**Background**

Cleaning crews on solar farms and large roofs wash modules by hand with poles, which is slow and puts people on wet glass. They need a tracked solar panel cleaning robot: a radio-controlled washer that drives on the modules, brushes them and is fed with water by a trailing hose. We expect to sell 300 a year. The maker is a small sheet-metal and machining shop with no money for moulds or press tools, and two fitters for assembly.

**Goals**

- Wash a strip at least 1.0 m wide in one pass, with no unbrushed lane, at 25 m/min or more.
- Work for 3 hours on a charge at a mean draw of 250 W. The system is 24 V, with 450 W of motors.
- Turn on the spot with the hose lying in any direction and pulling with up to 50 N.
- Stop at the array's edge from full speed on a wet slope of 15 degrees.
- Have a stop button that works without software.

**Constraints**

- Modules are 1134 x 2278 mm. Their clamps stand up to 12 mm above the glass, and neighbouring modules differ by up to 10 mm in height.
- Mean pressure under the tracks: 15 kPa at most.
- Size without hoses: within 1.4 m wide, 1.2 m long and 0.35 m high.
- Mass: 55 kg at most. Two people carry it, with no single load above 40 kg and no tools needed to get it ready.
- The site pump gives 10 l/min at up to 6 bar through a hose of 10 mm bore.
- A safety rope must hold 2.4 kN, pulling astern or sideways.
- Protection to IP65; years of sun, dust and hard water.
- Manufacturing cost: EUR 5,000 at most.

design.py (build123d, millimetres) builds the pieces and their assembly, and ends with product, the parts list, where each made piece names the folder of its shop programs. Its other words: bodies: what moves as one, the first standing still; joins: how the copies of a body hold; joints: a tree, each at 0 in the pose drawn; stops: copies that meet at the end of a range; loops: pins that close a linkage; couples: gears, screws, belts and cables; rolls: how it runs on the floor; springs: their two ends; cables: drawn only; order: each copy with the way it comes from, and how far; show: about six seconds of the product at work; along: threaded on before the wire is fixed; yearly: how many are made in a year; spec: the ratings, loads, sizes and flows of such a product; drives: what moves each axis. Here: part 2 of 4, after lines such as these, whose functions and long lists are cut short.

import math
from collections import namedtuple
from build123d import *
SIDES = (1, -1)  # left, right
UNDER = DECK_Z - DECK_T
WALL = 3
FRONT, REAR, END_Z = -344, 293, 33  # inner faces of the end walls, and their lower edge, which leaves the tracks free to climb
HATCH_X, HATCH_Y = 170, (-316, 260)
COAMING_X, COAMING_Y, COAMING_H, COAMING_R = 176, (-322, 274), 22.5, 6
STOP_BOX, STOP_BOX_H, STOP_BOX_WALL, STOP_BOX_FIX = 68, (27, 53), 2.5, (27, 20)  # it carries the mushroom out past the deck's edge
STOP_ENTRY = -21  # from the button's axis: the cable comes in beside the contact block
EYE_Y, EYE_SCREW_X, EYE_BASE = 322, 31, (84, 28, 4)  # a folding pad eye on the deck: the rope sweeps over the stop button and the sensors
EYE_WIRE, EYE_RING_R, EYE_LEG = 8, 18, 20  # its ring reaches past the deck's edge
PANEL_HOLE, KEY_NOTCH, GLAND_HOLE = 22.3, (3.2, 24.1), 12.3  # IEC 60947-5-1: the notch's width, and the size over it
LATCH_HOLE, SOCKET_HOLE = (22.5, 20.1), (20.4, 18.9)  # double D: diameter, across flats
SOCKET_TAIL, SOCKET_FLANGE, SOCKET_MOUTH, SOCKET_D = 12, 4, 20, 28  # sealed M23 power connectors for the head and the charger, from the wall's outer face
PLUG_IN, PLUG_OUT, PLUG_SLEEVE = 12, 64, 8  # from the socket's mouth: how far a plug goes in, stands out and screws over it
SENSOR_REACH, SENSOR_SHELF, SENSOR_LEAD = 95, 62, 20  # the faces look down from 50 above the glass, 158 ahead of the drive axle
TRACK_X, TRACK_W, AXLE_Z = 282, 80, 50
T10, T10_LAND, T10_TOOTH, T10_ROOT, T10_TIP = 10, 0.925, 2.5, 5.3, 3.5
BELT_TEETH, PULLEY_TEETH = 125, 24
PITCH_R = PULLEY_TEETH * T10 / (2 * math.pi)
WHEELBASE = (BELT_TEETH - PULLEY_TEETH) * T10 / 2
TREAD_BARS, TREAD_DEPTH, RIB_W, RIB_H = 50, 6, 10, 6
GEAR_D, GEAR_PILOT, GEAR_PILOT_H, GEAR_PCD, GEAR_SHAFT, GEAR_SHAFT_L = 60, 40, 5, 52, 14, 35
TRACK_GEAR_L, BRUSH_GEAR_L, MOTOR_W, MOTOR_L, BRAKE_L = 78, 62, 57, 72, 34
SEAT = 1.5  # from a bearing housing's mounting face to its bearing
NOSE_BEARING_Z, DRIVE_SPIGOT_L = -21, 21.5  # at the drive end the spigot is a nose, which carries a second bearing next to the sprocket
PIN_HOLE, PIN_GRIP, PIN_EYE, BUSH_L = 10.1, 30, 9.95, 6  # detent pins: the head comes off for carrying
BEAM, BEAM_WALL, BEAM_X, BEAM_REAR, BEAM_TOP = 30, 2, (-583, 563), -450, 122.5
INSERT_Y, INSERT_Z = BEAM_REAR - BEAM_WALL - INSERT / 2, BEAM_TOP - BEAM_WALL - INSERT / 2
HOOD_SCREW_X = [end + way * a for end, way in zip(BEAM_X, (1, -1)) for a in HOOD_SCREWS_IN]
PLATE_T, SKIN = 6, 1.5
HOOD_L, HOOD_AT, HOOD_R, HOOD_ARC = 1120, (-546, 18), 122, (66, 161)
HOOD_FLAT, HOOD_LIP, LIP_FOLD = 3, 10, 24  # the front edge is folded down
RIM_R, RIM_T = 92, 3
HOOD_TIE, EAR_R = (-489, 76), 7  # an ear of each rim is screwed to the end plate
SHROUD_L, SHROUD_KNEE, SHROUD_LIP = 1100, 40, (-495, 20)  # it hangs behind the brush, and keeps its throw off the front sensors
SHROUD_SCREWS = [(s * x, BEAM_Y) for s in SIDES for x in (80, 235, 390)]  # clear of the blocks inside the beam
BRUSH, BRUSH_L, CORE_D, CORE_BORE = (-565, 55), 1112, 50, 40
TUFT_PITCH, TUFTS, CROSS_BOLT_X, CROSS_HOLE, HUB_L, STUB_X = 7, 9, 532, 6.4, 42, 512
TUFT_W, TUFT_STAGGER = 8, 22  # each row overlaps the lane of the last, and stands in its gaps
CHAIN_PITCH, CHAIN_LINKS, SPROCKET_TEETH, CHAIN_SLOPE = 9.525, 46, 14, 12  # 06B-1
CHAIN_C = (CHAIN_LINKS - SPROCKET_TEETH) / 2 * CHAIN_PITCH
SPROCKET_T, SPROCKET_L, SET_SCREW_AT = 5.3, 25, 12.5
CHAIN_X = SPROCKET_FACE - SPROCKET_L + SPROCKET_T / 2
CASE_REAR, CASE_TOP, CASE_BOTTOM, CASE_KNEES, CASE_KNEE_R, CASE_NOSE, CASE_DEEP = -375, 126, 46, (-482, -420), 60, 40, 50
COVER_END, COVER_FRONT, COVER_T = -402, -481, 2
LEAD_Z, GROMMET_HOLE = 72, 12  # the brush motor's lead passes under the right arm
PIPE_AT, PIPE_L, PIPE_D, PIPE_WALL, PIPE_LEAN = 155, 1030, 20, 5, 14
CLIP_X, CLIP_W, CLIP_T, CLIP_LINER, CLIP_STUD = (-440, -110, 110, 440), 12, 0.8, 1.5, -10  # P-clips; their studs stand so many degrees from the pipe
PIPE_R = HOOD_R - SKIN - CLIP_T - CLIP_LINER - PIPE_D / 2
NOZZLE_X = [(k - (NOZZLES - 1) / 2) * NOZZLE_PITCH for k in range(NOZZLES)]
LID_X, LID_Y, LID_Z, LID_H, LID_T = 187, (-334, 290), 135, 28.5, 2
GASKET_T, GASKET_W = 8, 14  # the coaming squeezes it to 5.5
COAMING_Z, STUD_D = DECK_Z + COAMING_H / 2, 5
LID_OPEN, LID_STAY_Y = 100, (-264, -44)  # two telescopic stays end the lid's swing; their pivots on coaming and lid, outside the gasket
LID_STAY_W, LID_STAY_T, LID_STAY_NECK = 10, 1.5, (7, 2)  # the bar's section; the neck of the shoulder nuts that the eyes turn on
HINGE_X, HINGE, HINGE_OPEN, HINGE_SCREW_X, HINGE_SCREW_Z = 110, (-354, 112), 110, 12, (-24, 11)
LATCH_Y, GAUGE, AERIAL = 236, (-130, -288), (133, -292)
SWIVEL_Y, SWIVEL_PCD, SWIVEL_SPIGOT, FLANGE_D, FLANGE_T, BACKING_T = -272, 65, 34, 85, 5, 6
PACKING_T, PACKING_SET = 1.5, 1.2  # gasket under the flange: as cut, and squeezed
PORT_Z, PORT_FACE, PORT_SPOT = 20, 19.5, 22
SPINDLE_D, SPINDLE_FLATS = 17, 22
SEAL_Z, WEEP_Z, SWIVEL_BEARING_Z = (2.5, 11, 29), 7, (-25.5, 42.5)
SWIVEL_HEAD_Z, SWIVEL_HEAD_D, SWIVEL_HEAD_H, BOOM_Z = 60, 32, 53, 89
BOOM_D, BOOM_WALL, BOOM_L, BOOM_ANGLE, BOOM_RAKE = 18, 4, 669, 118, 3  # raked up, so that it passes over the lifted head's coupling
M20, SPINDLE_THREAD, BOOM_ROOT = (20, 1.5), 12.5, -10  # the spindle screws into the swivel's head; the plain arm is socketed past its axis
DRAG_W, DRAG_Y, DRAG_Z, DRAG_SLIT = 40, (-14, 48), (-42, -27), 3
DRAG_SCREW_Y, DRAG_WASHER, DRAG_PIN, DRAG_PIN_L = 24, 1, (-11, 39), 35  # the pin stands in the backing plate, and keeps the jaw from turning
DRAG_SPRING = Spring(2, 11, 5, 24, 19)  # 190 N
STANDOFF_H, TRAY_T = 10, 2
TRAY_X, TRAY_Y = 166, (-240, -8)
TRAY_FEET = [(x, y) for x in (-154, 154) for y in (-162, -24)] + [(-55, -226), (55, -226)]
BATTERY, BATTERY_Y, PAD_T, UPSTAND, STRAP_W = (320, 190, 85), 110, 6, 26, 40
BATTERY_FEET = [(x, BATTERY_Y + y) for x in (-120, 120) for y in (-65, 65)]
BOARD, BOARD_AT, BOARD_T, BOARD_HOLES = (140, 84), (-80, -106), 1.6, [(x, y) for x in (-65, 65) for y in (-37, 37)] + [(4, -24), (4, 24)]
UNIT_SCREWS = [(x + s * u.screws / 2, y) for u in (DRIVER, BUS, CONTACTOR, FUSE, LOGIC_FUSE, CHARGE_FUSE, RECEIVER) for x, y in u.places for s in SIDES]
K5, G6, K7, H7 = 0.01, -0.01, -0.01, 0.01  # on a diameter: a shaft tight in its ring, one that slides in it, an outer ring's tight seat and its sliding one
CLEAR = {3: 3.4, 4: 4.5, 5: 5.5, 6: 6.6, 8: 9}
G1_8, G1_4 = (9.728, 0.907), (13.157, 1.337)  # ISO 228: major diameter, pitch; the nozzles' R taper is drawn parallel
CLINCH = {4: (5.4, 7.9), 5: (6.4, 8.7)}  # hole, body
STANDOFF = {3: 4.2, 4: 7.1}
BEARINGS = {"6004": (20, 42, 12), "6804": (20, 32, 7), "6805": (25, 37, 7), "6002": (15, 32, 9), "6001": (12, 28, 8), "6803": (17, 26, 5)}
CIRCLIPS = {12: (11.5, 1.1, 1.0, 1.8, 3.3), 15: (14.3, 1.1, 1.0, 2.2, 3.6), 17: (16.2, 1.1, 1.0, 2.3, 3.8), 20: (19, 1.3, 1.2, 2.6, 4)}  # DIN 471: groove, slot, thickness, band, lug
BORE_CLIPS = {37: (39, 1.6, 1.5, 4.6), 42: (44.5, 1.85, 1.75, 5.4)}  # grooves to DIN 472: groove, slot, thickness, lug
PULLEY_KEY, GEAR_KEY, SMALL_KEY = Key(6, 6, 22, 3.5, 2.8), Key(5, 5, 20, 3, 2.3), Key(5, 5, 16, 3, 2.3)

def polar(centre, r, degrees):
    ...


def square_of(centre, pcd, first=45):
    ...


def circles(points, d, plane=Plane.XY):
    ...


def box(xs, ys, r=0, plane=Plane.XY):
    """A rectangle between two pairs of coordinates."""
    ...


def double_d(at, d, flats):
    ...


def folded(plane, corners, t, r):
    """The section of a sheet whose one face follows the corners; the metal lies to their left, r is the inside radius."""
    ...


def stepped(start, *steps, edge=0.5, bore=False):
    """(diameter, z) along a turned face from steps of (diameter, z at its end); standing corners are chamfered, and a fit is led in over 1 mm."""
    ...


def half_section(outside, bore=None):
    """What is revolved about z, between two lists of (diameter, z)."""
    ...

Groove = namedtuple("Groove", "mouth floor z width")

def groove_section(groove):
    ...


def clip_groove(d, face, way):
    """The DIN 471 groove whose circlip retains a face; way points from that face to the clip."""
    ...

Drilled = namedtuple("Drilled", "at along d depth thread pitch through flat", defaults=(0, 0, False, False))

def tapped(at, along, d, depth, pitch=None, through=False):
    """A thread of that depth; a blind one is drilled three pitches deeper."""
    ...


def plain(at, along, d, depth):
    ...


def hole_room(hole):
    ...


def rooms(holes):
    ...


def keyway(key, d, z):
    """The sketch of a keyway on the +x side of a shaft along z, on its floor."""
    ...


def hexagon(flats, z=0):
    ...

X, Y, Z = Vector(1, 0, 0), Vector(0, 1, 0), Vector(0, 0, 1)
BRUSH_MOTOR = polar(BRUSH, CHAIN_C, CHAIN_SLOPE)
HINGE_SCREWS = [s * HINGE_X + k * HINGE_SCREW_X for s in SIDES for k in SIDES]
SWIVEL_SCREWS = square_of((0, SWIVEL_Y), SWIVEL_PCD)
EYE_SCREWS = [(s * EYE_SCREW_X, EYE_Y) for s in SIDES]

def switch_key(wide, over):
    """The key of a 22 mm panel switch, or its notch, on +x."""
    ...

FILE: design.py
def make_motor_cover():
    t, start, stop = COVER_T, BEAM_X[0] + 0.3, COVER_END - 2 * COVER_T
    with BuildPart() as cover:
        corners = [(CASE_REAR - 30, CASE_BOTTOM), (CASE_REAR, CASE_BOTTOM), (CASE_REAR, CASE_TOP), (COVER_FRONT, CASE_TOP)]
        extrude(folded(Plane.YZ.offset(start), corners, t, t), stop - start, dir=X)
        end_wall = folded(Plane.XZ.offset(-BEAM_REAR - 1), [(COVER_END, CASE_BOTTOM + t + 0.5), (COVER_END, CASE_TOP), (stop - 1, CASE_TOP)], t, t)
        extrude(end_wall, CASE_REAR - BEAM_REAR - 2 * t - 2, dir=Y)
        extrude(circles([(x, INSERT_Y) for x in HOOD_SCREW_X[:2]], CLEAR[5], Plane.XY.offset(CASE_TOP - t)), t, mode=Mode.SUBTRACT)
        with BuildSketch(Plane.YZ.offset(COVER_END - t)):  # the grommet's hole is open below, so that the cover comes off the lead
            add(circles([(BRUSH_MOTOR[0], LEAD_Z)], GROMMET_HOLE))
            add(box((BRUSH_MOTOR[0] - 4, BRUSH_MOTOR[0] + 4), (CASE_BOTTOM, LEAD_Z)))
        extrude(amount=t, mode=Mode.SUBTRACT)
    return cover.part


PIPE_WAY = Vector(0, *polar((0, 0), 1, 90 + PIPE_LEAN))  # along the inlet stem; the nozzles point the other way
STEM_HOLE_AT = 148.3


def hood_hole(x, degrees, d):
    return plain((x, *polar(HOOD_AT, HOOD_R + 0.5, degrees)), -Vector(0, *polar((0, 0), 1, degrees)), d, 3)


HOOD_HOLES = [hood_hole(0, STEM_HOLE_AT, 24), *[hood_hole(x, PIPE_AT + CLIP_STUD, STUD_D) for x in CLIP_X]]


def hood_lip():
    """The outer face's corners, from the end of the rolled part to the front edge."""
    start = polar(HOOD_AT, HOOD_R, HOOD_ARC[1])
    fold = polar(start, HOOD_FLAT, HOOD_ARC[1] + 90)
    return [start, fold, polar(fold, HOOD_LIP, HOOD_ARC[1] + 90 + LIP_FOLD)]


def make_hood():
    rise, fall = HOOD_ARC
    top = BEAM_TOP + SKIN
    start = polar(HOOD_AT, HOOD_R, rise)
    crease = (start[0] + (start[1] - top) * math.tan(math.radians(rise)), top)
    with BuildPart() as hood:
        with BuildSketch(Plane.YZ):
            add(folded(Plane.XY, [(BEAM_REAR, top), crease, start], SKIN, SKIN))
            add(folded(Plane.XY, hood_lip(), SKIN, SKIN))
            with BuildLine():
                outer, inner = (CenterArc(HOOD_AT, r, rise, fall - rise) for r in (HOOD_R, HOOD_R - SKIN))
                Line(outer @ 1, inner @ 1)
                Line(outer @ 0, inner @ 0)
            make_face()
        extrude(amount=HOOD_L / 2, both=True)
        extrude(circles([(x, INSERT_Y) for x in HOOD_SCREW_X], CLEAR[5], Plane.XY.offset(BEAM_TOP)), SKIN, mode=Mode.SUBTRACT)
        add(rooms(HOOD_HOLES), mode=Mode.SUBTRACT)
    return hood.part


def make_hood_rim():
    outer, (rise, fall) = HOOD_R - SKIN, HOOD_ARC
    front, rear = (HOOD_TIE[0] + s * EAR_R for s in (-1, 1))
    heel = math.degrees(math.acos((front - HOOD_AT[0]) / RIM_R))
    lip = [polar(p, SKIN, fall + 180 + LIP_FOLD * k / 2) for k, p in enumerate(hood_lip())]
    with BuildPart() as rim:
        with BuildSketch():
            with BuildLine():
                top, under = CenterArc(HOOD_AT, outer, rise, fall - rise), CenterArc(HOOD_AT, RIM_R, heel, fall + 6 - heel)
                ear = CenterArc(HOOD_TIE, EAR_R, 180, 180)
                Polyline(top @ 1, *lip[1:], under @ 1)
                Line(under @ 0, ear @ 0)
                Polyline(ear @ 1, (rear, BEAM_TOP - 1), top @ 0)
            make_face()
            add(circles([HOOD_TIE], CLEAR[5]), mode=Mode.SUBTRACT)
        extrude(amount=RIM_T)
    return rim.part


def make_shroud():  # its lip leads what it catches back under the brush
    front, under = BEAM_REAR - BEAM, BEAM_TOP - BEAM
    with BuildPart() as shroud:
        extrude(folded(Plane.YZ, [(BEAM_REAR - 4, under), (front, under), (front, SHROUD_KNEE), SHROUD_LIP], SKIN, SKIN), SHROUD_L / 2, both=True)
        extrude(circles(SHROUD_SCREWS, CLEAR[4], Plane.XY.offset(under)), -SKIN, mode=Mode.SUBTRACT)
    return shroud.part


PIPE_ENDS = [tapped((s * PIPE_L / 2, 0, 0), -X * s, 12, 13, 1.5) for s in SIDES]  # for taper plugs, which come out to flush it
PIPE_HOLES = [Drilled((0, 0, PIPE_D / 2), -Z, G1_4[0], 13.3, 11.2, G1_4[1]), *[Drilled((x, 0, -PIPE_D / 2), Z, G1_8[0], 12, 10.5, G1_8[1]) for x in NOZZLE_X]]


def make_spray_pipe():
    with BuildPart() as pipe:
        with BuildSketch(Plane.YZ):
            Circle(PIPE_D / 2)
            Circle(PIPE_D / 2 - PIPE_WALL, mode=Mode.SUBTRACT)
        extrude(amount=PIPE_L / 2, both=True)
        add(rooms(PIPE_ENDS + PIPE_HOLES), mode=Mode.SUBTRACT)
    return pipe.part


# The inlet stem is measured from the pipe's axis.
STEM_THREAD, STEM_HEX, STEM_FLATS, STEM_END, STEM_BORE = (3, 12), (31, 39), 18, 59, 7.2
STEM_OUT = stepped(STEM_THREAD[0], (G1_4[0], STEM_HEX[0]), (21, STEM_HEX[1]), (11.95, STEM_END - 5), (9.95, STEM_END))
STEM_GROOVE = Groove(11.95, 9.6, STEM_END - 11.5, 3)  # plug of a quick coupling DN 7.2: its balls lock here
COUPLING_D, COUPLING_Z = 21, (STEM_HEX[1] + 1, 85)  # its mouth, and the knee of its hose tail
COUPLING_BORE = [(12, COUPLING_Z[0]), *[(d, STEM_GROOVE.z + z) for d, z in ((12, 0.5), (11, 1.5), (11, 2.9), (12, 2.9))],  # the balls
                 (12, STEM_END - 5), (10, STEM_END - 5), (10, STEM_END), (STEM_BORE, STEM_END)]
SUPPLY_SEAT, SUPPLY_TAIL = STEM_HEX[1] - 6, (80, 104)  # the hose arm's plug has the same nose: its seat on the arm's end, and the straight tail of the coupling on it
TAIL_LEAN, TAIL_Z = 60, (11, 33)  # the tail leans aft, which spares the hose a tight bend; its root and its end, from the knee
TAIL = Location((0, 0, COUPLING_Z[1]), (-TAIL_LEAN, 0, 0))


def make_inlet_stem():
    with BuildPart() as stem:
        revolve(half_section(STEM_OUT, [(STEM_BORE, STEM_THREAD[0]), (STEM_BORE, STEM_END)]), Axis.Z)
        revolve(groove_section(STEM_GROOVE), Axis.Z, mode=Mode.SUBTRACT)
        extrude(hexagon(STEM_FLATS), STEM_END, mode=Mode.INTERSECT)
    return stem.part


# The hub and the stub shafts are measured from the cross bolt, with z outward.
HUB_ENDS = (BRUSH_L / 2 - HUB_L - CROSS_BOLT_X, BRUSH_L / 2 - CROSS_BOLT_X)
HUB_OUT = stepped(HUB_ENDS[0], (CORE_BORE - 0.1, HUB_ENDS[1]), edge=1)
HUB_BORE = stepped(HUB_ENDS[0], (20, HUB_ENDS[1]), bore=True)
HUB_HOLE = plain((CORE_BORE / 2, 0, 0), -X, CROSS_HOLE, CORE_BORE)
DRIVE_STUB_HOLE = plain((10, 0, 0), -X, CROSS_HOLE, 20)
IDLE_STUB_HOLE = plain((10, 0, 0), -X, 11, 20)  # the hub slides 2.5 either way on this stub, as the core grows in the sun
DRIVE_STUB_COLLAR, IDLE_STUB_COLLAR = -BEAM_X[0] - SEAT - CROSS_BOLT_X, BEAM_X[1] + PLATE_T + SEAT + 12 - CROSS_BOLT_X
STUB_NOSE = -BEAM_X[0] - NOSE_BEARING_Z - CROSS_BOLT_X  # the outer face of the nose's bearing
STUB_SHOULDER = -CHAIN_X - SPROCKET_T / 2 - CROSS_BOLT_X  # this sprocket's hub points outward
DRIVE_STUB_OUT = stepped(STUB_X - CROSS_BOLT_X, (19.95, DRIVE_STUB_COLLAR - 16), (20 + K5, DRIVE_STUB_COLLAR), (25, STUB_NOSE - 10), (23, STUB_NOSE - 7),
                         (20 + K5, STUB_SHOULDER), (GEAR_SHAFT - 0.02, STUB_SHOULDER + SPROCKET_L))
IDLE_STUB_OUT = stepped(STUB_X - CROSS_BOLT_X, (19.95, IDLE_STUB_COLLAR - 16), (20 + K5, IDLE_STUB_COLLAR), (25, IDLE_STUB_COLLAR + 5))
DRIVE_STUB_GROOVE, IDLE_STUB_GROOVE = (clip_groove(20, collar - 12, -1) for collar in (DRIVE_STUB_COLLAR, IDLE_STUB_COLLAR))
NOSE_GROOVE = clip_groove(20, STUB_NOSE, 1)
STUB_KEY_Z = STUB_SHOULDER + 12


def make_brush_hub():
    with BuildPart() as hub:
        revolve(half_section(HUB_OUT, HUB_BORE), Axis.Z)
        add(hole_room(HUB_HOLE), mode=Mode.SUBTRACT)
    return hub.part


def make_drive_stub():
    with BuildPart() as stub:
        revolve(half_section(DRIVE_STUB_OUT), Axis.Z)
        for groove in (DRIVE_STUB_GROOVE, NOSE_GROOVE):
            revolve(groove_section(groove), Axis.Z, mode=Mode.SUBTRACT)
        extrude(keyway(SMALL_KEY, GEAR_SHAFT, STUB_KEY_Z), SMALL_KEY.h, mode=Mode.SUBTRACT)
        add(hole_room(DRIVE_STUB_HOLE), mode=Mode.SUBTRACT)
    return stub.part


def make_idle_stub():
    with BuildPart() as stub:
        revolve(half_section(IDLE_STUB_OUT), Axis.Z)
        revolve(groove_section(IDLE_STUB_GROOVE), Axis.Z, mode=Mode.SUBTRACT)
        add(hole_room(IDLE_STUB_HOLE), mode=Mode.SUBTRACT)
    return stub.part


# ================================================================ lid and swivel; z = 0 is the lid's top, or the underside of the swivel's flange
def pan(xs, ys, high, t):
    """A sheet with four flanges of that height, its floor's outer face on z = 0; the side flanges close the corners."""
    bend = 2 * t
    with BuildPart() as sheet:
        extrude(folded(Plane.XZ.offset(-ys[0] - bend), [(xs[0], high), (xs[0], 0), (xs[1], 0), (xs[1], high)], t, t), ys[1] - ys[0] - 2 * bend, dir=Y)
        extrude(folded(Plane.YZ.offset(xs[0] + bend), [(ys[0], high), (ys[0], 0), (ys[1], 0), (ys[1], high)], t, t), xs[1] - xs[0] - 2 * bend, dir=X)
        for x in (xs[0], xs[1] - t):
            extrude(box((ys[0] + t + 0.3, ys[1] - t - 0.3), (bend + 1, high), plane=Plane.YZ.offset(x)), t)
    return sheet.part


def make_lid():
    with BuildPart() as lid:
        add(mirror(pan((-LID_X, LID_X), LID_Y, LID_H, LID_T), Plane.XY, mode=Mode.PRIVATE))
        with BuildSketch():
            add(circles([(0, SWIVEL_Y)], SWIVEL_SPIGOT + 0.3))
            add(circles(SWIVEL_SCREWS, CLEAR[5]))
            add(double_d((0, LATCH_Y), *LATCH_HOLE))
            add(circles([GAUGE], 36.3))
            add(circles([AERIAL], 8.3))
        extrude(amount=-LID_T, mode=Mode.SUBTRACT)
        nuts = [(x, HINGE[1] + HINGE_SCREW_Z[1] - LID_Z) for x in HINGE_SCREWS]
        extrude(circles(nuts, CLINCH[4][0], Plane.XZ.offset(-LID_Y[0])), -LID_T, mode=Mode.SUBTRACT)
        extrude(circles([(LID_STAY_Y[1], COAMING_Z - LID_Z)], 5.2, Plane.YZ), LID_X, both=True, mode=Mode.SUBTRACT)
    return lid.part


def make_lid_gasket():
    with BuildPart() as gasket:
        with BuildSketch():
            for grow, mode in ((GASKET_W / 2, Mode.ADD), (-GASKET_W / 2, Mode.SUBTRACT)):
                a = grow - WALL / 2
                add(box((-COAMING_X - a, COAMING_X + a), (COAMING_Y[0] - a, COAMING_Y[1] + a), COAMING_R + WALL + a + 1), mode=mode)
        extrude(amount=GASKET_T)
    return gasket.part


BACKING_HOLES = [tapped((*p, 0), Z, 5, BACKING_T, through=True) for p in square_of((0, 0), SWIVEL_PCD)]
BACKING_DOWEL = plain((*DRAG_PIN, 0), Z, 5.98, BACKING_T)


def make_backing_plate():
    with BuildPart() as plate:
        with BuildSketch():
            add(box((-90, 90), (-33, 120), 10))
            Circle(SWIVEL_SPIGOT / 2 + 0.3, mode=Mode.SUBTRACT)
        extrude(amount=BACKING_T)
        add(rooms(BACKING_HOLES + [BACKING_DOWEL]), mode=Mode.SUBTRACT)
    return plate.part


def make_swivel_gasket():
    with BuildPart() as gasket:
        with BuildSketch():
            Circle(FLANGE_D / 2 - 1)
            Circle(SWIVEL_SPIGOT / 2 + 0.5, mode=Mode.SUBTRACT)
            add(circles(square_of((0, 0), SWIVEL_PCD), CLEAR[5]), mode=Mode.SUBTRACT)
        extrude(amount=PACKING_T)
    return gasket.part


SWIVEL_LOW, SWIVEL_HIGH = SWIVEL_BEARING_Z[0] + 5, SWIVEL_BEARING_Z[1]
SWIVEL_ENDS, SWIVEL_WAY = (SWIVEL_BEARING_Z[0] - 0.5, SWIVEL_HIGH + 5.5), SPINDLE_D + 0.2
SWIVEL_OUT = stepped(SWIVEL_ENDS[0], (SWIVEL_SPIGOT, 0), (FLANGE_D, FLANGE_T), (45, 36), (32, SWIVEL_ENDS[1]), edge=0.8)
SWIVEL_BORE = stepped(SWIVEL_ENDS[0], (26 + K7, SWIVEL_LOW), (23, SWIVEL_LOW + 1), (SWIVEL_WAY, SWIVEL_HIGH - 1), (23, SWIVEL_HIGH), (26 + K7, SWIVEL_ENDS[1]), edge=0.3, bore=True)  # for two 6803
SWIVEL_GROOVES = [Groove(SWIVEL_WAY, 20.4, z - 2.65 / 2, 2.65) for z in SEAL_Z]  # O-rings 17 x 2
GALLERY = Groove(SWIVEL_WAY, 24.5, PORT_Z - 5, 10)  # the water runs round the spindle here, wherever the arm points
SWIVEL_HOLES = [plain((*p, FLANGE_T), -Z, CLEAR[5], FLANGE_T) for p in square_of((0, 0), SWIVEL_PCD)]
WEEP_HOLE = plain((0, 45 / 2, WEEP_Z), -Y, 2.5, 16)  # what passes the middle O-ring runs out here, and not into the hull
SWIVEL_PORT = Drilled((0, -PORT_FACE, PORT_Z), Y, G1_4[0], 15.5, 13.3, G1_4[1])


def make_swivel_body():
    with BuildPart() as body:
        revolve(half_section(SWIVEL_OUT, SWIVEL_BORE), Axis.Z)
        for groove in SWIVEL_GROOVES + [GALLERY]:
            revolve(groove_section(groove), Axis.Z, mode=Mode.SUBTRACT)
        extrude(circles([(0, PORT_Z)], PORT_SPOT, Plane.XZ.offset(PORT_FACE)), 5, mode=Mode.SUBTRACT)
        add(rooms(SWIVEL_HOLES + [SWIVEL_PORT, WEEP_HOLE]), mode=Mode.SUBTRACT)
    return body.part


SPINDLE_START, SPINDLE_END = DRAG_Z[0] - 3.5, SWIVEL_HEAD_Z + SPINDLE_THREAD
SPINDLE_OUT = stepped(SPINDLE_START, (SPINDLE_D + G6, SWIVEL_HIGH + 5), (19.5, SWIVEL_HIGH + 7), (25.6, SWIVEL_HEAD_Z), (M20[0], SPINDLE_END))
SPINDLE_CLIPS = [clip_groove(SPINDLE_D, face, -1) for face in (SWIVEL_BEARING_Z[0], DRAG_Z[0] - 0.2)]  # under the bearing, and under the jaw
SPINDLE_RELIEF = Groove(25.6, 17.7, SWIVEL_HEAD_Z, 2.65)  # of the thread
SPINDLE_BORE = Drilled((0, 0, SPINDLE_END), -Z, 6, SPINDLE_END - PORT_Z + 5)
SPINDLE_CROSS = plain((0, SPINDLE_D / 2, PORT_Z), -Y, 5, SPINDLE_D)  # small enough to bear the arm's bending wherever the thread stops the head


def make_swivel_spindle():
    with BuildPart() as spindle:
        revolve(half_section(SPINDLE_OUT), Axis.Z)
        extrude(hexagon(SPINDLE_FLATS, SPINDLE_START), SPINDLE_END - SPINDLE_START, mode=Mode.INTERSECT)
        for groove in SPINDLE_CLIPS + [SPINDLE_RELIEF]:
            revolve(groove_section(groove), Axis.Z, mode=Mode.SUBTRACT)
        add(rooms([SPINDLE_BORE, SPINDLE_CROSS]), mode=Mode.SUBTRACT)
    return spindle.part


DRAG_T = DRAG_Z[1] - DRAG_Z[0]
DRAG_BORE = plain((0, 0, DRAG_T / 2), -Z, SPINDLE_D, DRAG_T)
DRAG_PIN_HOLE = plain((*DRAG_PIN, DRAG_T / 2), -Z, 6.5, DRAG_T)  # the jaw floats on its pin, and centres itself on the spindle
DRAG_SCREW_HOLE = plain((DRAG_W / 2, DRAG_SCREW_Y, 0), -X, CLEAR[5], DRAG_W)


def make_drag_jaw():  # the web ahead of its bore is its hinge
    with BuildPart() as jaw:
        with BuildSketch():
            add(box((-DRAG_W / 2, DRAG_W / 2), DRAG_Y))
            add(box((-DRAG_SLIT / 2, DRAG_SLIT / 2), (0, DRAG_Y[1])), mode=Mode.SUBTRACT)
        extrude(amount=DRAG_T / 2, both=True)
        add(rooms([DRAG_BORE, DRAG_PIN_HOLE, DRAG_SCREW_HOLE]), mode=Mode.SUBTRACT)
    return jaw.part


def make_drag_spring():
    return make_ring(DRAG_SPRING.outer - 2 * DRAG_SPRING.wire, DRAG_SPRING.outer, DRAG_SPRING.fitted_length)


BOOM_HIGH, RAKE_WAY = BOOM_Z - SWIVEL_HEAD_Z, X.rotate(Axis.Y, -BOOM_RAKE)
SWIVEL_HEAD_OUT = stepped(0, (SWIVEL_HEAD_D, SWIVEL_HEAD_H), edge=1.5)
SWIVEL_HEAD_BORE = Drilled((0, 0, 0), Z, M20[0], SPINDLE_THREAD + 5, SPINDLE_THREAD + 2.5, M20[1], flat=True)
SWIVEL_HEAD_WAY = Drilled((0, 0, 0), Z, 8, BOOM_HIGH - 6)
SWIVEL_HEAD_PORT = Drilled(Z * BOOM_HIGH + RAKE_WAY * 17, -RAKE_WAY, BOOM_D + 0.1, 17 - BOOM_ROOT, flat=True)
SWIVEL_HEAD_SCREW = tapped((0, 0, SWIVEL_HEAD_H), -Z, 6, 18)


def make_swivel_head():
    with BuildPart() as head:
        revolve(half_section(SWIVEL_HEAD_OUT), Axis.Z)
        add(rooms([SWIVEL_HEAD_BORE, SWIVEL_HEAD_WAY, SWIVEL_HEAD_PORT, SWIVEL_HEAD_SCREW]), mode=Mode.SUBTRACT)
    return head.part


BOOM_SOCKET = tapped((BOOM_L, 0, 0), -X, 12, 15, 1.5)
BOOM_PORT = plain((0, 0, -BOOM_D / 2), Z, 7, BOOM_D / 2)  # the water leaves deep in the socket, where the bending has died away


def make_hose_arm():
    with BuildPart() as arm:
        with BuildSketch(Plane.YZ.offset(BOOM_ROOT)):
            Circle(BOOM_D / 2)
            Circle(BOOM_D / 2 - BOOM_WALL, mode=Mode.SUBTRACT)
        extrude(amount=BOOM_L - BOOM_ROOT)
        add(rooms([BOOM_SOCKET, BOOM_PORT]), mode=Mode.SUBTRACT)
    return arm.part


# ================================================================ trays and control board
BOARD_FEET = [(BOARD_AT[0] + x, BOARD_AT[1] + y) for x, y in BOARD_HOLES]


def make_electronics_tray():
    with BuildPart() as tray:
        extrude(folded(Plane.YZ, [(TRAY_Y[0], 0), (TRAY_Y[1], 0), (TRAY_Y[1], 16)], TRAY_T, TRAY_T), TRAY_X, both=True)
        fillet(tray.edges().filter_by(Axis.Z).group_by(Axis.Y)[0], 4)
        with BuildSketch():
            add(circles(TRAY_FEET, CLEAR[4]))
            add(circles(UNIT_SCREWS, CLINCH[4][0]))
            add(circles(BOARD_FEET, STANDOFF[3]))
        extrude(amount=TRAY_T, mode=Mode.SUBTRACT)
    return tray.part


BAY = (BATTERY[0] / 2 + 2 * TRAY_T + 0.5, BATTERY[1] / 2 + 2 * TRAY_T + 0.5)
BAY_FEET = [(x, y - BATTERY_Y) for x, y in BATTERY_FEET]


def make_battery_tray():
    with BuildPart() as tray:
        add(pan((-BAY[0], BAY[0]), (-BAY[1], BAY[1]), UPSTAND, TRAY_T))
        extrude(circles(BAY_FEET, CLEAR[4]), TRAY_T, mode=Mode.SUBTRACT)
    return tray.part


def make_battery_pad():
    with BuildPart() as pad:
        with BuildSketch():
            RectangleRounded(BATTERY[0] - 40, BATTERY[1] - 20, 8)
            RectangleRounded(BATTERY[0] - 120, BATTERY[1] - 90, 8, mode=Mode.SUBTRACT)
            add(circles(BAY_FEET, 12), mode=Mode.SUBTRACT)
        extrude(amount=PAD_T)
    return pad.part


def make_control_board():
    with BuildPart() as board:
        with BuildSketch():
            Rectangle(*BOARD)
            add(circles(BOARD_HOLES, 3.2), mode=Mode.SUBTRACT)
        extrude(amount=BOARD_T)
    return board.part


# ================================================================ bought: fasteners
def make_cap_screw(d, length):  # ISO 4762
    head, key = {4: (7, 3), 5: (8.5, 4), 6: (10, 5)}[d]
    with BuildPart() as screw:
        revolve(half_section([(d - 1, -length), (d, 0.5 - length), (d, 0), (head, 0), (head, d - 0.5), (head - 1, d)]), Axis.Z)
        extrude(hexagon(key, d), -0.55 * d, mode=Mode.SUBTRACT)
    return screw.part


def make_button_screw(d, length):  # ISO 7380
    head, high, key = {3: (5.7, 1.65, 2), 4: (7.6, 2.2, 2.5), 5: (9.5, 2.75, 3), 6: (10.5, 3.3, 4), 8: (14, 4.4, 5)}[d]
    with BuildPart() as screw:
        with BuildSketch(Plane.XZ):
            with BuildLine():
                Polyline((0.65 * key, high), (0, high), (0, -length), (d / 2 - 0.5, -length), (d / 2, 0.5 - length), (d / 2, 0), (head / 2, 0), (head / 2, 0.15 * high))
                RadiusArc((head / 2, 0.15 * high), (0.65 * key, high), -0.6 * head)
            make_face()
        revolve(axis=Axis.Z)
        extrude(hexagon(key, high), -0.6 * high, mode=Mode.SUBTRACT)
    return screw.part


def make_hexagon_screw(length):  # ISO 4017 M6, threaded to the head
    with BuildPart() as screw:
        revolve(half_section([(4.8, -length), (6, 0.6 - length), (6, 0)]), Axis.Z)
        extrude(hexagon(10), 4)
    return screw.part


def make_set_screw(d, length):  # ISO 4026
    with BuildPart() as screw:
        revolve(half_section([(d - 1.2, -length), (d, 0.6 - length), (d, 0)]), Axis.Z)
        extrude(hexagon(d / 2), -0.46 * d, mode=Mode.SUBTRACT)
    return screw.part


def make_tapping_screw():  # pan head, 4.2 x 9.5
    with BuildPart() as screw:
        revolve(half_section([(0.8, -9.5), (4.2, -6.1), (4.2, 0), (8, 0), (8, 2), (5.2, 3.5)]), Axis.Z)
        with BuildSketch(Plane.XY.offset(3.5)):  # cross recess
            Rectangle(4.4, 1)
            Rectangle(1, 4.4)
        extrude(amount=-2, mode=Mode.SUBTRACT)
    return screw.part


def make_dowel(length):  # ISO 2338, 6 mm
    return make_turned((4.8, 0), (6, 0.6), (6, length - 0.6), (4.8, length))

def make_nut(d, flats, high, collar=0.0):
    with BuildPart() as nut:
        extrude(hexagon(flats), high)
        if collar:  # round the nylon insert
            revolve(half_section([(0.94 * flats, high), (0.8 * flats, high + collar)]), Axis.Z)
        Hole(d / 2)
    return nut.part


def make_ring(bore, d, high):
    with BuildPart() as ring:
        revolve(box((bore / 2, d / 2), (0, high), plane=Plane.XZ), Axis.Z)
    return ring.part


def make_clinch_nut(d):
    shank, body = CLINCH[d]
    with BuildPart() as nut:
        revolve(half_section([(shank, -0.9), (shank, 0), (body, 0), (body, 2)], [(d, -0.9), (d, 2)]), Axis.Z)
    return nut.part


def make_clinch_stud(length):  # its head lies flush in the sheet, on z = 0
    return make_turned((STUD_D, 0), (STUD_D, length - 0.6), (STUD_D - 1.2, length))


def make_blind_standoff():
    with BuildPart() as standoff:
        revolve(half_section([(STANDOFF[4], 0), (STANDOFF[4], STANDOFF_H)]), Axis.Z)
        extrude(circles([(0, 0)], 4, Plane.XY.offset(STANDOFF_H)), -7, mode=Mode.SUBTRACT)
    return standoff.part


def make_case_post():  # hexagon standoff M4, male and female
    with BuildPart() as post:
        extrude(hexagon(7), CASE_DEEP)
        extrude(circles([(0, 0)], 4), -PLATE_T)
        extrude(circles([(0, 0)], 4, Plane.XY.offset(CASE_DEEP)), -10, mode=Mode.SUBTRACT)
    return post.part


def make_shoulder_screw():  # ISO 7379, 10 x 10, M8
    with BuildPart() as screw:
        revolve(half_section([(6.5, -13), (8, -12.2), (8, -2.8), (6.25, -2.8), (6.25, 0), (9.97, 0), (9.97, 10), (16, 10), (16, 16.4), (14.8, 17)]), Axis.Z)
        extrude(hexagon(5, 17), -4.2, mode=Mode.SUBTRACT)
    return screw.part


def make_detent_pin():  # 10 x 30; its shoulder seats on z = 0
    with BuildPart() as pin:
        revolve(half_section([(7, -PIN_GRIP - 9.5), (10, -PIN_GRIP - 8), (10, 0), (14, 0), (14, 3), (10, 3), (10, 12.2), (8.4, 13)]), Axis.Z)
        for s in SIDES:  # flats at the ring's eye
            extrude(box((s * 2.5, s * 7), (-7, 7), plane=Plane.XY.offset(3)), 10, mode=Mode.SUBTRACT)
        extrude(circles([(0, PIN_EYE)], 3.1, Plane.YZ), 7, both=True, mode=Mode.SUBTRACT)
        with Locations((3.7, 0, -PIN_GRIP - 2)):
            Sphere(2)
    return pin.part


def make_pull_ring():
    with BuildPart() as ring:
        with Locations((0, 0, PIN_EYE + 11.5)):
            Torus(11.5, 1, rotation=(90, 0, 0))
    return ring.part


EYE_PIVOT = EYE_BASE[2] + EYE_WIRE / 2


def make_eye_base():  # of the folding pad eye; the ring's bar runs along x through its boss
    length, wide, t = EYE_BASE
    with BuildPart() as base:
        with BuildSketch():
            SlotOverall(length, wide)
            add(circles([(x, 0) for x, _ in EYE_SCREWS], CLEAR[8]), mode=Mode.SUBTRACT)
        extrude(amount=t)
        with BuildSketch(Plane.YZ):
            add(box((-EYE_WIRE, EYE_WIRE), (0, EYE_PIVOT)))
            add(circles([(0, EYE_PIVOT)], 2 * EYE_WIRE))
        extrude(amount=EYE_RING_R - 7, both=True)
        extrude(circles([(0, EYE_PIVOT)], EYE_WIRE + 0.4, Plane.YZ), EYE_RING_R + EYE_WIRE / 2, both=True, mode=Mode.SUBTRACT)
    return base.part


def make_eye_ring():  # a D, folded down toward +y
    r = EYE_RING_R
    with BuildPart() as ring:
        with BuildLine() as half:
            FilletPolyline((0, 0), (r, 0), (r, EYE_LEG), radius=6)
            CenterArc((0, EYE_LEG), r, 0, 90)
        sweep(circles([(0, 0)], EYE_WIRE, Plane.YZ), half.line)
        mirror(about=Plane.YZ)
    return ring.part


def make_circlip(d):  # DIN 471
    groove, _, t, band, lug = CIRCLIPS[d]
    with BuildPart() as clip:
        with BuildSketch():
            with Locations((0, 0.2 * band)):
                Circle(groove / 2 + 0.8 * band)
            add(box((-5.5, 5.5), (-groove / 2 - lug, 0)))
            Circle(groove / 2 + lug, mode=Mode.INTERSECT)
            Circle(groove / 2, mode=Mode.SUBTRACT)
            add(box((-1.7, 1.7), (-d, 0)), mode=Mode.SUBTRACT)
            add(circles([polar((0, 0), (groove + lug) / 2, -90 + s * math.degrees(7.2 / (groove + lug))) for s in SIDES], 1.5), mode=Mode.SUBTRACT)
        extrude(amount=t)
    return clip.part


def make_bore_circlip(d):
    groove, _, t, lug = BORE_CLIPS[d]
    eyes = [polar((0, 0), (groove - lug) / 2 - 0.1, -90 + s * 19.5) for s in SIDES]
    with BuildPart() as clip:
        with BuildSketch():
            Circle(groove / 2)
            add(circles([(0, -0.8)], groove - 6.6), mode=Mode.SUBTRACT)
            add(circles(eyes, lug))
            add(circles(eyes, 2.5), mode=Mode.SUBTRACT)
            add(box((-0.08 * groove, 0.08 * groove), (-groove, 0)), mode=Mode.SUBTRACT)
        extrude(amount=t)
    return clip.part


def make_key(key, d, z):  # DIN 6885 A, as it lies in its shaft
    with BuildPart() as bar:
        extrude(keyway(key, d, z), key.h)
    return bar.part


# ================================================================ bought: bearings, seals and drive parts
def make_inner_ring(number):
    bore, d, wide = BEARINGS[number]
    return make_ring(bore, bore + 0.32 * (d - bore), wide)


def make_outer_ring(number):
    bore, d, wide = BEARINGS[number]
    inside = bore + 0.32 * (d - bore) + 0.5
    with BuildPart() as ring:
        revolve(half_section(stepped(0, (d, wide), edge=0.3), [(inside, 0), (inside, wide)]), Axis.Z)
    return ring.part


def make_lip_seal():  # 25 x 35 x 7; the dust lip is at z = 0, and grease lies between the lips
    with BuildPart() as seal:
        revolve(half_section([(35, 0), (35, 7), (32.6, 7), (32.6, 1.4), (28.4, 1.4), (28.4, 6)], [(26.4, 0), (25, 0.3), (25, 0.7), (26.4, 1.4), (26.4, 3.6), (25, 4.6), (25, 5), (26.4, 6)]), Axis.Z)
    return seal.part


def make_o_ring(bore, cord):
    with BuildPart() as ring:
        Torus((bore + cord) / 2, cord / 2)
    return ring.part


def make_pivot_bush():  # flanged, 10 x 12 x 7
    with BuildPart() as bush:
        revolve(half_section([(11.2, -BUSH_L), (12.04, 0.8 - BUSH_L), (12.04, 0), (18, 0), (18, 1)], [(10.03, -BUSH_L), (10.03, 1)]), Axis.Z)
    return bush.part


GEAR_THREADS = [tapped((*p, 0), -Z, 5, 12) for p in square_of((0, 0), GEAR_PCD)]


def make_gearbox(length):
    with BuildPart() as gearbox:
        revolve(half_section(stepped(-length, (GEAR_D, -length + 14), (GEAR_D - 1, -16), (GEAR_D, -1), (GEAR_D - 1, 0), (GEAR_PILOT, GEAR_PILOT_H), edge=0.3)), Axis.Z)
        extrude(circles([(0, 0)], GEAR_SHAFT + 0.2, Plane.XY.offset(GEAR_PILOT_H)), -25, mode=Mode.SUBTRACT)
        add(rooms(GEAR_THREADS), mode=Mode.SUBTRACT)
    return gearbox.part


def make_gear_shaft():
    with BuildPart() as shaft:
        revolve(half_section(stepped(GEAR_PILOT_H - 25, (GEAR_SHAFT - 0.02, GEAR_SHAFT_L))), Axis.Z)
        extrude(keyway(GEAR_KEY, GEAR_SHAFT, GEAR_SHAFT_L - 4 - GEAR_KEY.length / 2), GEAR_KEY.h)
    return shaft.part


MOTOR_OUTLET = 12  # from the motor's rear face


def make_motor(lead_at_rear):
    """Brushless, 24 V, 150 W; its flange lies on z = 0."""
    with BuildPart() as motor:
        with BuildSketch() as frame:
            Rectangle(MOTOR_W, MOTOR_W)
            chamfer(frame.vertices(), 9)
        extrude(amount=-MOTOR_L)
        for z in (-10, 20 - MOTOR_L):  # joints of the end shields
            revolve(groove_section(Groove(2 * MOTOR_W, MOTOR_W + 4, z, 0.6)), Axis.Z, mode=Mode.SUBTRACT)
        outlet = Plane.XY.offset(-MOTOR_L).reverse() if lead_at_rear else Plane((MOTOR_W / 2, 0, MOTOR_OUTLET - MOTOR_L), z_dir=X)
        extrude(circles([(0, 0)], 13, outlet), 4)
    return motor.part


def make_brake():
    with BuildPart() as brake:
        revolve(half_section(stepped(-BRAKE_L, (56, -8), (52, -5), (56, 0))), Axis.Z)
        extrude(circles([(0, 0)], 8, Plane((26, 0, -BRAKE_L / 2), z_dir=X)), 5)
    return brake.part


def along_track(s, h):
    """The point s along the belt from the top of the drive pulley, and h outside its pitch line."""
    half = BELT_TEETH * T10 / 2
    side, s = (1, s % half) if s % (2 * half) < half else (-1, s % half)
    x, y = (s, PITCH_R + h) if s < WHEELBASE else polar((WHEELBASE, 0), PITCH_R + h, 90 - math.degrees((s - WHEELBASE) / PITCH_R))
    return (x, y) if side > 0 else (WHEELBASE - x, -y)


def make_track():
    tooth = [(-T10_ROOT / 2, -T10_LAND), (-T10_TIP / 2, -T10_LAND - T10_TOOTH), (T10_TIP / 2, -T10_LAND - T10_TOOTH), (T10_ROOT / 2, -T10_LAND)]
    tread, step = AXLE_Z - PITCH_R, BELT_TEETH * T10 / TREAD_BARS
    bar = [(0, tread - TREAD_DEPTH), (1, tread), (6, tread), (12, tread), (17, tread), (18, tread - TREAD_DEPTH)]
    with BuildPart() as track:
        with BuildSketch():
            Polygon(*[along_track(k * step + s, h) for k in range(TREAD_BARS) for s, h in bar][::-1], align=None)
            Polygon(*[along_track(k * T10 + s, h) for k in range(BELT_TEETH) for s, h in tooth][::-1], align=None, mode=Mode.SUBTRACT)
        extrude(amount=TRACK_W / 2, both=True)
        with BuildSketch():  # guide rib
            with Locations((WHEELBASE / 2, 0)):
                SlotCenterToCenter(WHEELBASE, 2 * PITCH_R + 2)
                SlotCenterToCenter(WHEELBASE, 2 * (PITCH_R - T10_LAND - RIB_H), mode=Mode.SUBTRACT)
        extrude(amount=RIB_W / 2, both=True)
    return track.part


SPROCKET_R = CHAIN_PITCH / 2 / math.sin(math.pi / SPROCKET_TEETH)
SPROCKET_HUB = 31
SPROCKET_THREAD = tapped((SPROCKET_HUB / 2, 0, SET_SCREW_AT), -X, 5, 6.5, through=True)


def make_sprocket():  # 06B-1, a gap on +x
    t, tip = SPROCKET_T / 2, 46.3
    with BuildPart() as sprocket:
        revolve(half_section([(tip - 9, -t), (tip, 1.2 - t), (tip, t - 1.2), (tip - 9, t), (SPROCKET_HUB, t), (SPROCKET_HUB, SPROCKET_L - t)]), Axis.Z)
        with BuildSketch():
            with PolarLocations(SPROCKET_R, SPROCKET_TEETH):
                Circle(3.25)
                Polygon((-1.4, -2.9), (3, -5), (3, 5), (-1.4, 2.9), align=None)
        extrude(amount=t, both=True, mode=Mode.SUBTRACT)
        Hole(GEAR_SHAFT / 2)
        extrude(box((0, GEAR_SHAFT / 2 + SMALL_KEY.hub), (-SMALL_KEY.w / 2, SMALL_KEY.w / 2)), SPROCKET_L, both=True, mode=Mode.SUBTRACT)
        add(hole_room(SPROCKET_THREAD), mode=Mode.SUBTRACT)
    return sprocket.part


def make_chain():  # 06B-1, round sprockets at x = 0 and x = CHAIN_C
    run, step = CHAIN_C / CHAIN_PITCH, 360 / SPROCKET_TEETH
    upper = [(k * CHAIN_PITCH, SPROCKET_R) if k < run else polar((CHAIN_C, 0), SPROCKET_R, 90 - (k - run) * step) for k in range(CHAIN_LINKS // 2)]
    pins = upper + [(CHAIN_C - x, -y) for x, y in upper]
    links = [Location(((p[0] + q[0]) / 2, (p[1] + q[1]) / 2), math.degrees(math.atan2(q[1] - p[1], q[0] - p[0]))) for p, q in zip(pins, pins[1:] + pins[:1])]
    with BuildPart() as chain:
        extrude(circles(pins, 6.35), 2.86, both=True)
        for plates, z, t in ((links[::2], 2.86, 1.4), (links[1::2], 4.26, 1.1)):
            with BuildSketch(Plane.XY.offset(z), Plane.XY.offset(-z - t)):
                with Locations(*plates):
                    SlotCenterToCenter(CHAIN_PITCH, 8.26 if t > 1.2 else 8)
            extrude(amount=t)
    return chain.part


def make_brush_core():
    with BuildPart() as core:
        Cylinder(CORE_D / 2, BRUSH_L)
        Hole(CORE_BORE / 2)
        add(rooms([plain((CORE_D / 2, 0, s * CROSS_BOLT_X), -X, CROSS_HOLE, CORE_D) for s in SIDES]), mode=Mode.SUBTRACT)
    return core.part


def tuft_row(angles, at_bolt=None):
    root, tip = CORE_D / 2 - 1, BRUSH[1]  # the tufts reach R65 and only the glass sweeps them back to this
    tuft = ((root, -6), (0.75 * tip, 0), (tip, 22), (tip, 36), (0.75 * tip, 11), (root, 6))
    with BuildPart() as row:
        with BuildSketch():
            for turn in angles:
                Polygon(*[polar((0, 0), r, turn + a) for r, a in tuft], align=None)
        extrude(amount=TUFT_W / 2, both=True)
        Cylinder(CORE_D / 2 + 1, TUFT_W - 3)
        Hole(CORE_D / 2)
        if at_bolt is not None:
            extrude(circles([(0, at_bolt)], 16, Plane.YZ), CORE_D, both=True, mode=Mode.SUBTRACT)
    return row.part


def make_bristles():
    """Staggered rows of tufts that sweep the whole width; only the few that would stand on the cross bolts are left out."""
    angles, count = [k * 360 / TUFTS for k in range(TUFTS)], int((BRUSH_L - TUFT_W) / 2 / TUFT_PITCH)
    whole, rows = tuft_row(angles).solid(), []
    for k in range(-count, count + 1):
        z, turn = k * TUFT_PITCH, k * TUFT_STAGGER
        bolt = math.copysign(CROSS_BOLT_X, z) - z
        if abs(bolt) > TUFT_PITCH:
            rows.append(whole.moved(Location((0, 0, z), (0, 0, turn))))
        else:
            rows += tuft_row([turn + a for a in angles if 24 <= (turn + a) % 180 <= 135], bolt).moved(Pos(0, 0, z)).solids()
    return Part(rows)


# ================================================================ bought: water fittings and lid hardware
def hose_tail(root, end):
    """(diameter, z) of four barbs for a 10 mm hose."""
    return [(9.8, root), *[(d, end - 4.5 * k) for k in (4, 3, 2, 1) for d in (9.8, 11.2)], (9.6, end)]


def make_hose_barb(thread, length):
    with BuildPart() as barb:
        revolve(half_section([(thread, -length), (thread, 6), *hose_tail(6, 30)]), Axis.Z)
        extrude(hexagon(17), 6)
        Hole(7.5 / 2)
    return barb.part


def make_arm_plug():  # measured like the inlet stem; on its thread's end sits a thimble strainer, whose mesh is undrawn
    seat, collar = SUPPLY_SEAT, STEM_HEX[1]
    with BuildPart() as plug:
        revolve(half_section([(9, seat - 52), (9, seat - 12), (12, seat - 12), (12, seat), (11.95, collar), (11.95, STEM_END - 5), (9.95, STEM_END - 5), (9.95, STEM_END)]), Axis.Z)
        extrude(hexagon(17, seat), collar - seat)
        revolve(groove_section(STEM_GROOVE), Axis.Z, mode=Mode.SUBTRACT)
        Hole(STEM_BORE / 2)
    return plug.part


def make_supply_coupling():  # measured like the arm's plug
    mouth, (root, end) = COUPLING_Z[0], SUPPLY_TAIL
    with BuildPart() as coupling:
        outside = stepped(mouth, (25, mouth + 18), (COUPLING_D, root)) + hose_tail(root, end)
        revolve(half_section(outside, [*COUPLING_BORE, (STEM_BORE, end)]), Axis.Z)
    return coupling.part


def make_pipe_plug():  # DIN 906 M12 x 1.5; its taper is drawn parallel
    with BuildPart() as plug:
        revolve(half_section(stepped(-10, (12, 0), edge=0.9)), Axis.Z)
        extrude(hexagon(6), -5, mode=Mode.SUBTRACT)
    return plug.part


CLIP_SEAT = HOOD_R - SKIN - 2 * CLIP_T - 0.2  # from the hood's axis to the nut


def make_pipe_clip():
    """About the hood's axis, with the pipe on +x; its two legs lie together on the skin."""
    skin, loop = HOOD_R - SKIN, PIPE_D / 2 + CLIP_LINER
    with BuildPart() as clip:
        with BuildSketch():
            with BuildLine():
                outer = CenterArc((0, 0), skin, 0, CLIP_STUD - 3)
                Polyline(outer @ 1, *[Vector(CLIP_SEAT, s * 6.2).rotate(Axis.Z, CLIP_STUD) for s in (-1, 1)], (skin - 2.5 * CLIP_T, 0), outer @ 0)
            make_face()
            add(circles([(PIPE_R, 0)], 2 * (loop + CLIP_T) - 0.1))
            add(circles([(PIPE_R, 0)], 2 * loop), mode=Mode.SUBTRACT)
        extrude(amount=CLIP_W / 2, both=True)
        add(hole_room(plain(polar((0, 0), HOOD_R, CLIP_STUD), -X.rotate(Axis.Z, CLIP_STUD), 5.3, 5)), mode=Mode.SUBTRACT)
    return clip.part


def make_clip_liner():  # drawn 0.2 into the pipe that it grips
    return make_ring(PIPE_D - 0.4, PIPE_D + 2 * CLIP_LINER, CLIP_W)


def make_quick_coupling():  # measured from the spray pipe's axis, like its plug
    (mouth, knee), (root, end) = COUPLING_Z, TAIL_Z
    bore = [*COUPLING_BORE, (STEM_BORE, knee)]
    with BuildPart() as coupling:
        revolve(half_section(stepped(mouth, (25, mouth + 18), (COUPLING_D, knee))[:-2] + [(COUPLING_D, knee)]), Axis.Z)
        with Locations(TAIL):
            Sphere(COUPLING_D / 2)
            add(make_turned((17, 0), (17, root), *hose_tail(root, end)))
            Cylinder(STEM_BORE / 2, end, align=(Align.CENTER, Align.CENTER, Align.MIN), mode=Mode.SUBTRACT)
            Sphere(STEM_BORE / 2 + 0.5, mode=Mode.SUBTRACT)
        revolve(half_section(bore), Axis.Z, mode=Mode.SUBTRACT)
    return coupling.part


def make_nozzle():  # flat fan, R1/8
    with BuildPart() as nozzle:
        revolve(half_section([(G1_8[0], -6), (G1_8[0], 5), (8, 5), (8, 11)], [(4, -6), (4, 8), (0.9, 9.5), (0.9, 11)]), Axis.Z)
        with BuildSketch(Plane.XY.offset(1)):
            RegularPolygon(11 / 2, 6, major_radius=False)
            Circle(2, mode=Mode.SUBTRACT)
        extrude(amount=4)
        extrude(box((-5, 5), (-0.7, 0.7), plane=Plane.XY.offset(10)), 1, mode=Mode.SUBTRACT)
    return nozzle.part


def make_hose_clip():  # ear clip 17 to 19
    with BuildPart() as clip:
        add(make_ring(18, 19.4, 7))
        extrude(box((9.3, 12.5), (-3, 3)), 7)
    return clip.part


def make_hinge_foot():
    """The hinge's fixed part, about its pin along x."""
    back = FRONT - WALL - HINGE[0]
    with BuildPart() as foot:
        extrude(box((0, back), (-33, -11), plane=Plane.YZ), 20, both=True)
        with BuildSketch(Plane.YZ.offset(10), Plane.YZ.offset(-20)):
            Circle(5.5)
            add(box((-3, 3.5), (-16, 0)))
        extrude(amount=10)
        extrude(circles([(0, 0)], 5, Plane.YZ), 10, both=True)
        extrude(circles([(s * HINGE_SCREW_X, HINGE_SCREW_Z[0]) for s in SIDES], CLEAR[4], Plane.XZ), -back, mode=Mode.SUBTRACT)
    return foot.part


def make_hinge_leaf():
    skirt = LID_Y[0] - HINGE[0]
    with BuildPart() as leaf:
        with BuildSketch(Plane.YZ):
            Circle(5.5)
            add(box((0, skirt), (-3, 3)))
            add(box((-4, 0), (-15, 0)), rotation=-HINGE_OPEN)  # the nose that ends the hinge's own swing
            Circle(2.55, mode=Mode.SUBTRACT)
        extrude(amount=9.8, both=True)
        extrude(box((skirt - 4, skirt), (-3, 18), plane=Plane.YZ), 20, both=True)
        extrude(circles([(s * HINGE_SCREW_X, HINGE_SCREW_Z[1]) for s in SIDES], CLEAR[4], Plane.XZ), -skirt, mode=Mode.SUBTRACT)
    return leaf.part


def barrel_flats(hole, length):
    """What is cut from a threaded barrel, from z = 0 on, so that it can't turn in its double-D hole."""
    d, flats = hole
    with BuildPart() as sides:
        for s in SIDES:
            extrude(box((-d / 2, d / 2), (s * (flats - 0.2) / 2, s * d / 2)), length)
    return sides.part


def make_latch_body():
    with BuildPart() as body:
        revolve(half_section([(22, -18), (22, 0), (30, 0), (30, 2), (28, 3)], [(10.1, -18), (10.1, 3)]), Axis.Z)
        add(barrel_flats(LATCH_HOLE, -18), mode=Mode.SUBTRACT)
    return body.part


LATCH_GRIP = LID_Z - UNDER


def make_latch_handle():
    with BuildPart() as handle:
        with BuildSketch(Plane.XY.offset(3.1)):
            SlotOverall(86, 15)
        extrude(amount=8)
        fillet(handle.edges().group_by(Axis.Z)[-1], 3)
        extrude(circles([(0, 0)], 10, Plane.XY.offset(-LATCH_GRIP)), LATCH_GRIP + 4)
        extrude(box((-3.5, 3.5), (-3.5, 3.5), plane=Plane.XY.offset(-LATCH_GRIP)), -4)
    return handle.part


def make_latch_tongue():
    with BuildPart() as tongue:
        with BuildSketch(Plane((0, -10, -LATCH_GRIP), X, -Y)):  # its ramps draw the lid down on its gasket
            Polygon((-15, -4), (15, -4), (15, -3.4), (5, 0), (-5, 0), (-15, -3.4), align=None)
        extrude(amount=LATCH_Y - HATCH_Y[1] - 20)
        extrude(box((-3.5, 3.5), (-3.5, 3.5), plane=Plane.XY.offset(-LATCH_GRIP)), -4, mode=Mode.SUBTRACT)
        extrude(hexagon(10, -LATCH_GRIP - 4), -4)  # the head of its screw
    return tongue.part


# A lid stay is measured from its pivot on the coaming: x runs aft along it, and z outward from the coaming's face.
LID_STAY_SHUT, LID_STAY_GAP = LID_STAY_Y[1] - LID_STAY_Y[0], LID_X - LID_T - COAMING_X
LID_STAY_OPEN = (Vector(HINGE) + (Vector(LID_STAY_Y[1], COAMING_Z) - Vector(HINGE)).rotate(Axis.Z, LID_OPEN) - Vector(LID_STAY_Y[0], COAMING_Z)).length
LID_STAY_STROKE = round(LID_STAY_OPEN - LID_STAY_SHUT, 1)
LID_STAY_TUBE, LID_STAY_RIVET, LID_STAY_EYE, LID_STAY_PLAY = (16, 195), (30, 4), 13, 0.1
LID_STAY_FLOAT = (LID_STAY_NECK[1] - LID_STAY_T) / 2  # of an eye on its nut's neck, each way
LID_STAY_BAR_Z = LID_STAY_FLOAT + 2 * LID_STAY_T + LID_STAY_PLAY


def lid_stay_eye(x, toward, z):
    """An eye at x, on a tab that runs toward the stay's middle."""
    with BuildSketch(Plane.XY.offset(z)) as eye:
        add(circles([(x, 0)], LID_STAY_EYE))
        add(box((x, toward), (-LID_STAY_W / 2, LID_STAY_W / 2)))
        add(circles([(x, 0)], LID_STAY_NECK[0] + 2 * LID_STAY_PLAY), mode=Mode.SUBTRACT)
    return eye.sketch


def make_lid_stay_sleeve():
    (start, end), (rivet, d), t, play = LID_STAY_TUBE, LID_STAY_RIVET, LID_STAY_T, LID_STAY_PLAY
    with BuildPart() as sleeve:
        with BuildSketch(Plane.YZ.offset(start)):
            for grow, mode in ((play + t, Mode.ADD), (play, Mode.SUBTRACT)):
                add(box((-LID_STAY_W / 2 - grow, LID_STAY_W / 2 + grow), (LID_STAY_BAR_Z - grow, LID_STAY_BAR_Z + t + grow)), mode=mode)
        extrude(amount=end - start)
        extrude(lid_stay_eye(0, rivet, LID_STAY_FLOAT), t)
        slot = box((rivet - d, rivet + LID_STAY_STROKE + d / 2), (-d / 2 - play, d / 2 + play), d / 2, Plane.XY.offset(LID_STAY_BAR_Z + t))
        extrude(slot, play + t, mode=Mode.SUBTRACT)
    return sleeve.part


def make_lid_stay_bar():  # its rivet meets the end of the sleeve's slot when the lid stands open
    (rivet, d), t, crank, top = LID_STAY_RIVET, LID_STAY_T, LID_STAY_TUBE[1] + 5, LID_STAY_GAP - LID_STAY_NECK[1] + LID_STAY_FLOAT
    with BuildPart() as bar:
        corners = [(rivet - 2 * d, LID_STAY_BAR_Z), (crank, LID_STAY_BAR_Z), (crank + 6, top), (crank + 10, top)]
        extrude(folded(Plane.XZ, corners, t, t), LID_STAY_W / 2, both=True)
        extrude(lid_stay_eye(LID_STAY_SHUT, crank + 10, top), t)
        extrude(circles([(rivet, 0)], d, Plane.XY.offset(LID_STAY_BAR_Z + t)), LID_STAY_PLAY + t)
    return bar.part


def make_shoulder_nut():  # M5; its neck seats on z = 0
    d, neck = LID_STAY_NECK
    with BuildPart() as nut:
        extrude(circles([(0, 0)], d), neck)
        extrude(hexagon(10, neck), 3)
        Hole(STUD_D / 2)
    return nut.part


# ================================================================ bought: electrical parts
def make_turned(*rows):
    """A round unit from rows of (diameter, z)."""
    with BuildPart() as unit:
        revolve(half_section(list(rows)), Axis.Z)
    return unit.part


def make_gland():  # M12
    with BuildPart() as gland:
        revolve(half_section([(12, -8), (12, 5.5), (16.7, 5.5), (16.7, 16), (15.9, 17.1), (12, 22)]), Axis.Z)
        extrude(hexagon(15), 3.5)
        Hole(2.1)
    return gland.part


def make_vent():  # M12
    with BuildPart() as vent:
        revolve(half_section([(12, -10), (12, 3), (15.5, 3), (15.5, 5), (13, 6)]), Axis.Z)
        extrude(hexagon(16), 3)
    return vent.part


def make_grommet():
    with BuildPart() as grommet:
        add(make_ring(8, 16, COVER_T + 4).moved(Pos(0, 0, -COVER_T - 2)))
        revolve(groove_section(Groove(16, GROMMET_HOLE, -COVER_T, COVER_T)), Axis.Z, mode=Mode.SUBTRACT)
    return grommet.part


def make_sensor():
    """Ultrasonic, M18; z = 0 is the top of its bracket, and its lead leaves toward +x."""
    with BuildPart() as sensor:
        revolve(half_section([(15, -12), (18, -11), (18, SENSOR_LEAD + 5), (16, SENSOR_LEAD + 6)]), Axis.Z)
        extrude(hexagon(24), 4)
        extrude(circles([(0, SENSOR_LEAD)], 7, Plane.YZ), 13)
    return sensor.part


def stop_box_shell(floor, rim):
    """Half of the stop button's box, from the outer face of its floor to its rim."""
    way, inside = math.copysign(1, rim - floor), STOP_BOX / 2 - STOP_BOX_WALL
    with BuildPart() as shell:
        extrude(box(*[(-STOP_BOX / 2, STOP_BOX / 2)] * 2, 5, Plane.XY.offset(floor)), rim - floor)
        extrude(box(*[(-inside, inside)] * 2, 3.5, Plane.XY.offset(floor + way * STOP_BOX_WALL)), rim - floor, mode=Mode.SUBTRACT)
    return shell.part


def make_stop_box():
    with BuildPart() as base:
        add(stop_box_shell(0, STOP_BOX_H[0]))
        with BuildSketch():
            add(circles([(STOP_ENTRY, 0)], 20.4))  # the rear cable entry, drilled to pass the gland's nut
            with GridLocations(2 * STOP_BOX_FIX[0], 2 * STOP_BOX_FIX[1], 2, 2):
                Circle(CLEAR[4] / 2)
        extrude(amount=STOP_BOX_WALL, mode=Mode.SUBTRACT)
    return base.part


def make_stop_box_lid():
    with BuildPart() as lid:
        add(stop_box_shell(*STOP_BOX_H[::-1]))
        fillet(lid.edges().group_by(Axis.Z)[-1], 2)
        Hole(PANEL_HOLE / 2)
        with Locations((0, 0, STOP_BOX_H[1])), GridLocations(STOP_BOX - 13, STOP_BOX - 13, 2, 2):  # its sunk screws
            Hole(3, 1.5)
    return lid.part


def make_stop_button():
    return make_turned((22, -13), (22, 0), (29.5, 0), (29.5, 11), (20, 11), (20, 20), (40, 20), (40, 33), (34, 38), (14, 39))


def make_stop_contacts():
    with BuildPart() as block:
        extrude(box((-15, 15), (-19, 19), 2, Plane.XY.offset(-13)), -34)
    return block.part


def make_main_switch():
    with BuildPart() as switch:
        revolve(half_section([(44, -36), (44, -WALL), (22, -WALL), (22, 12), (8.04, 12), (8.04, 17)]), Axis.Z)
        extrude(circles([(0, s * 12) for s in SIDES], 8, Plane.XY.offset(-36)), -8)  # studs
        extrude(switch_key(*[a - 0.2 for a in KEY_NOTCH]), -WALL)
    return switch.part


def make_switch_knob():
    with BuildPart() as knob:
        extrude(circles([(0, 0)], 26, Plane.XY.offset(12)), 6)
        Hole(4)
        extrude(box((-22, 22), (-4, 4), 3, Plane.XY.offset(18)), 14)
    return knob.part


PLUG_NOSE, PLUG_END, SLEEVE_END = SOCKET_MOUTH - PLUG_IN, SOCKET_MOUTH + PLUG_OUT, SOCKET_MOUTH - PLUG_SLEEVE
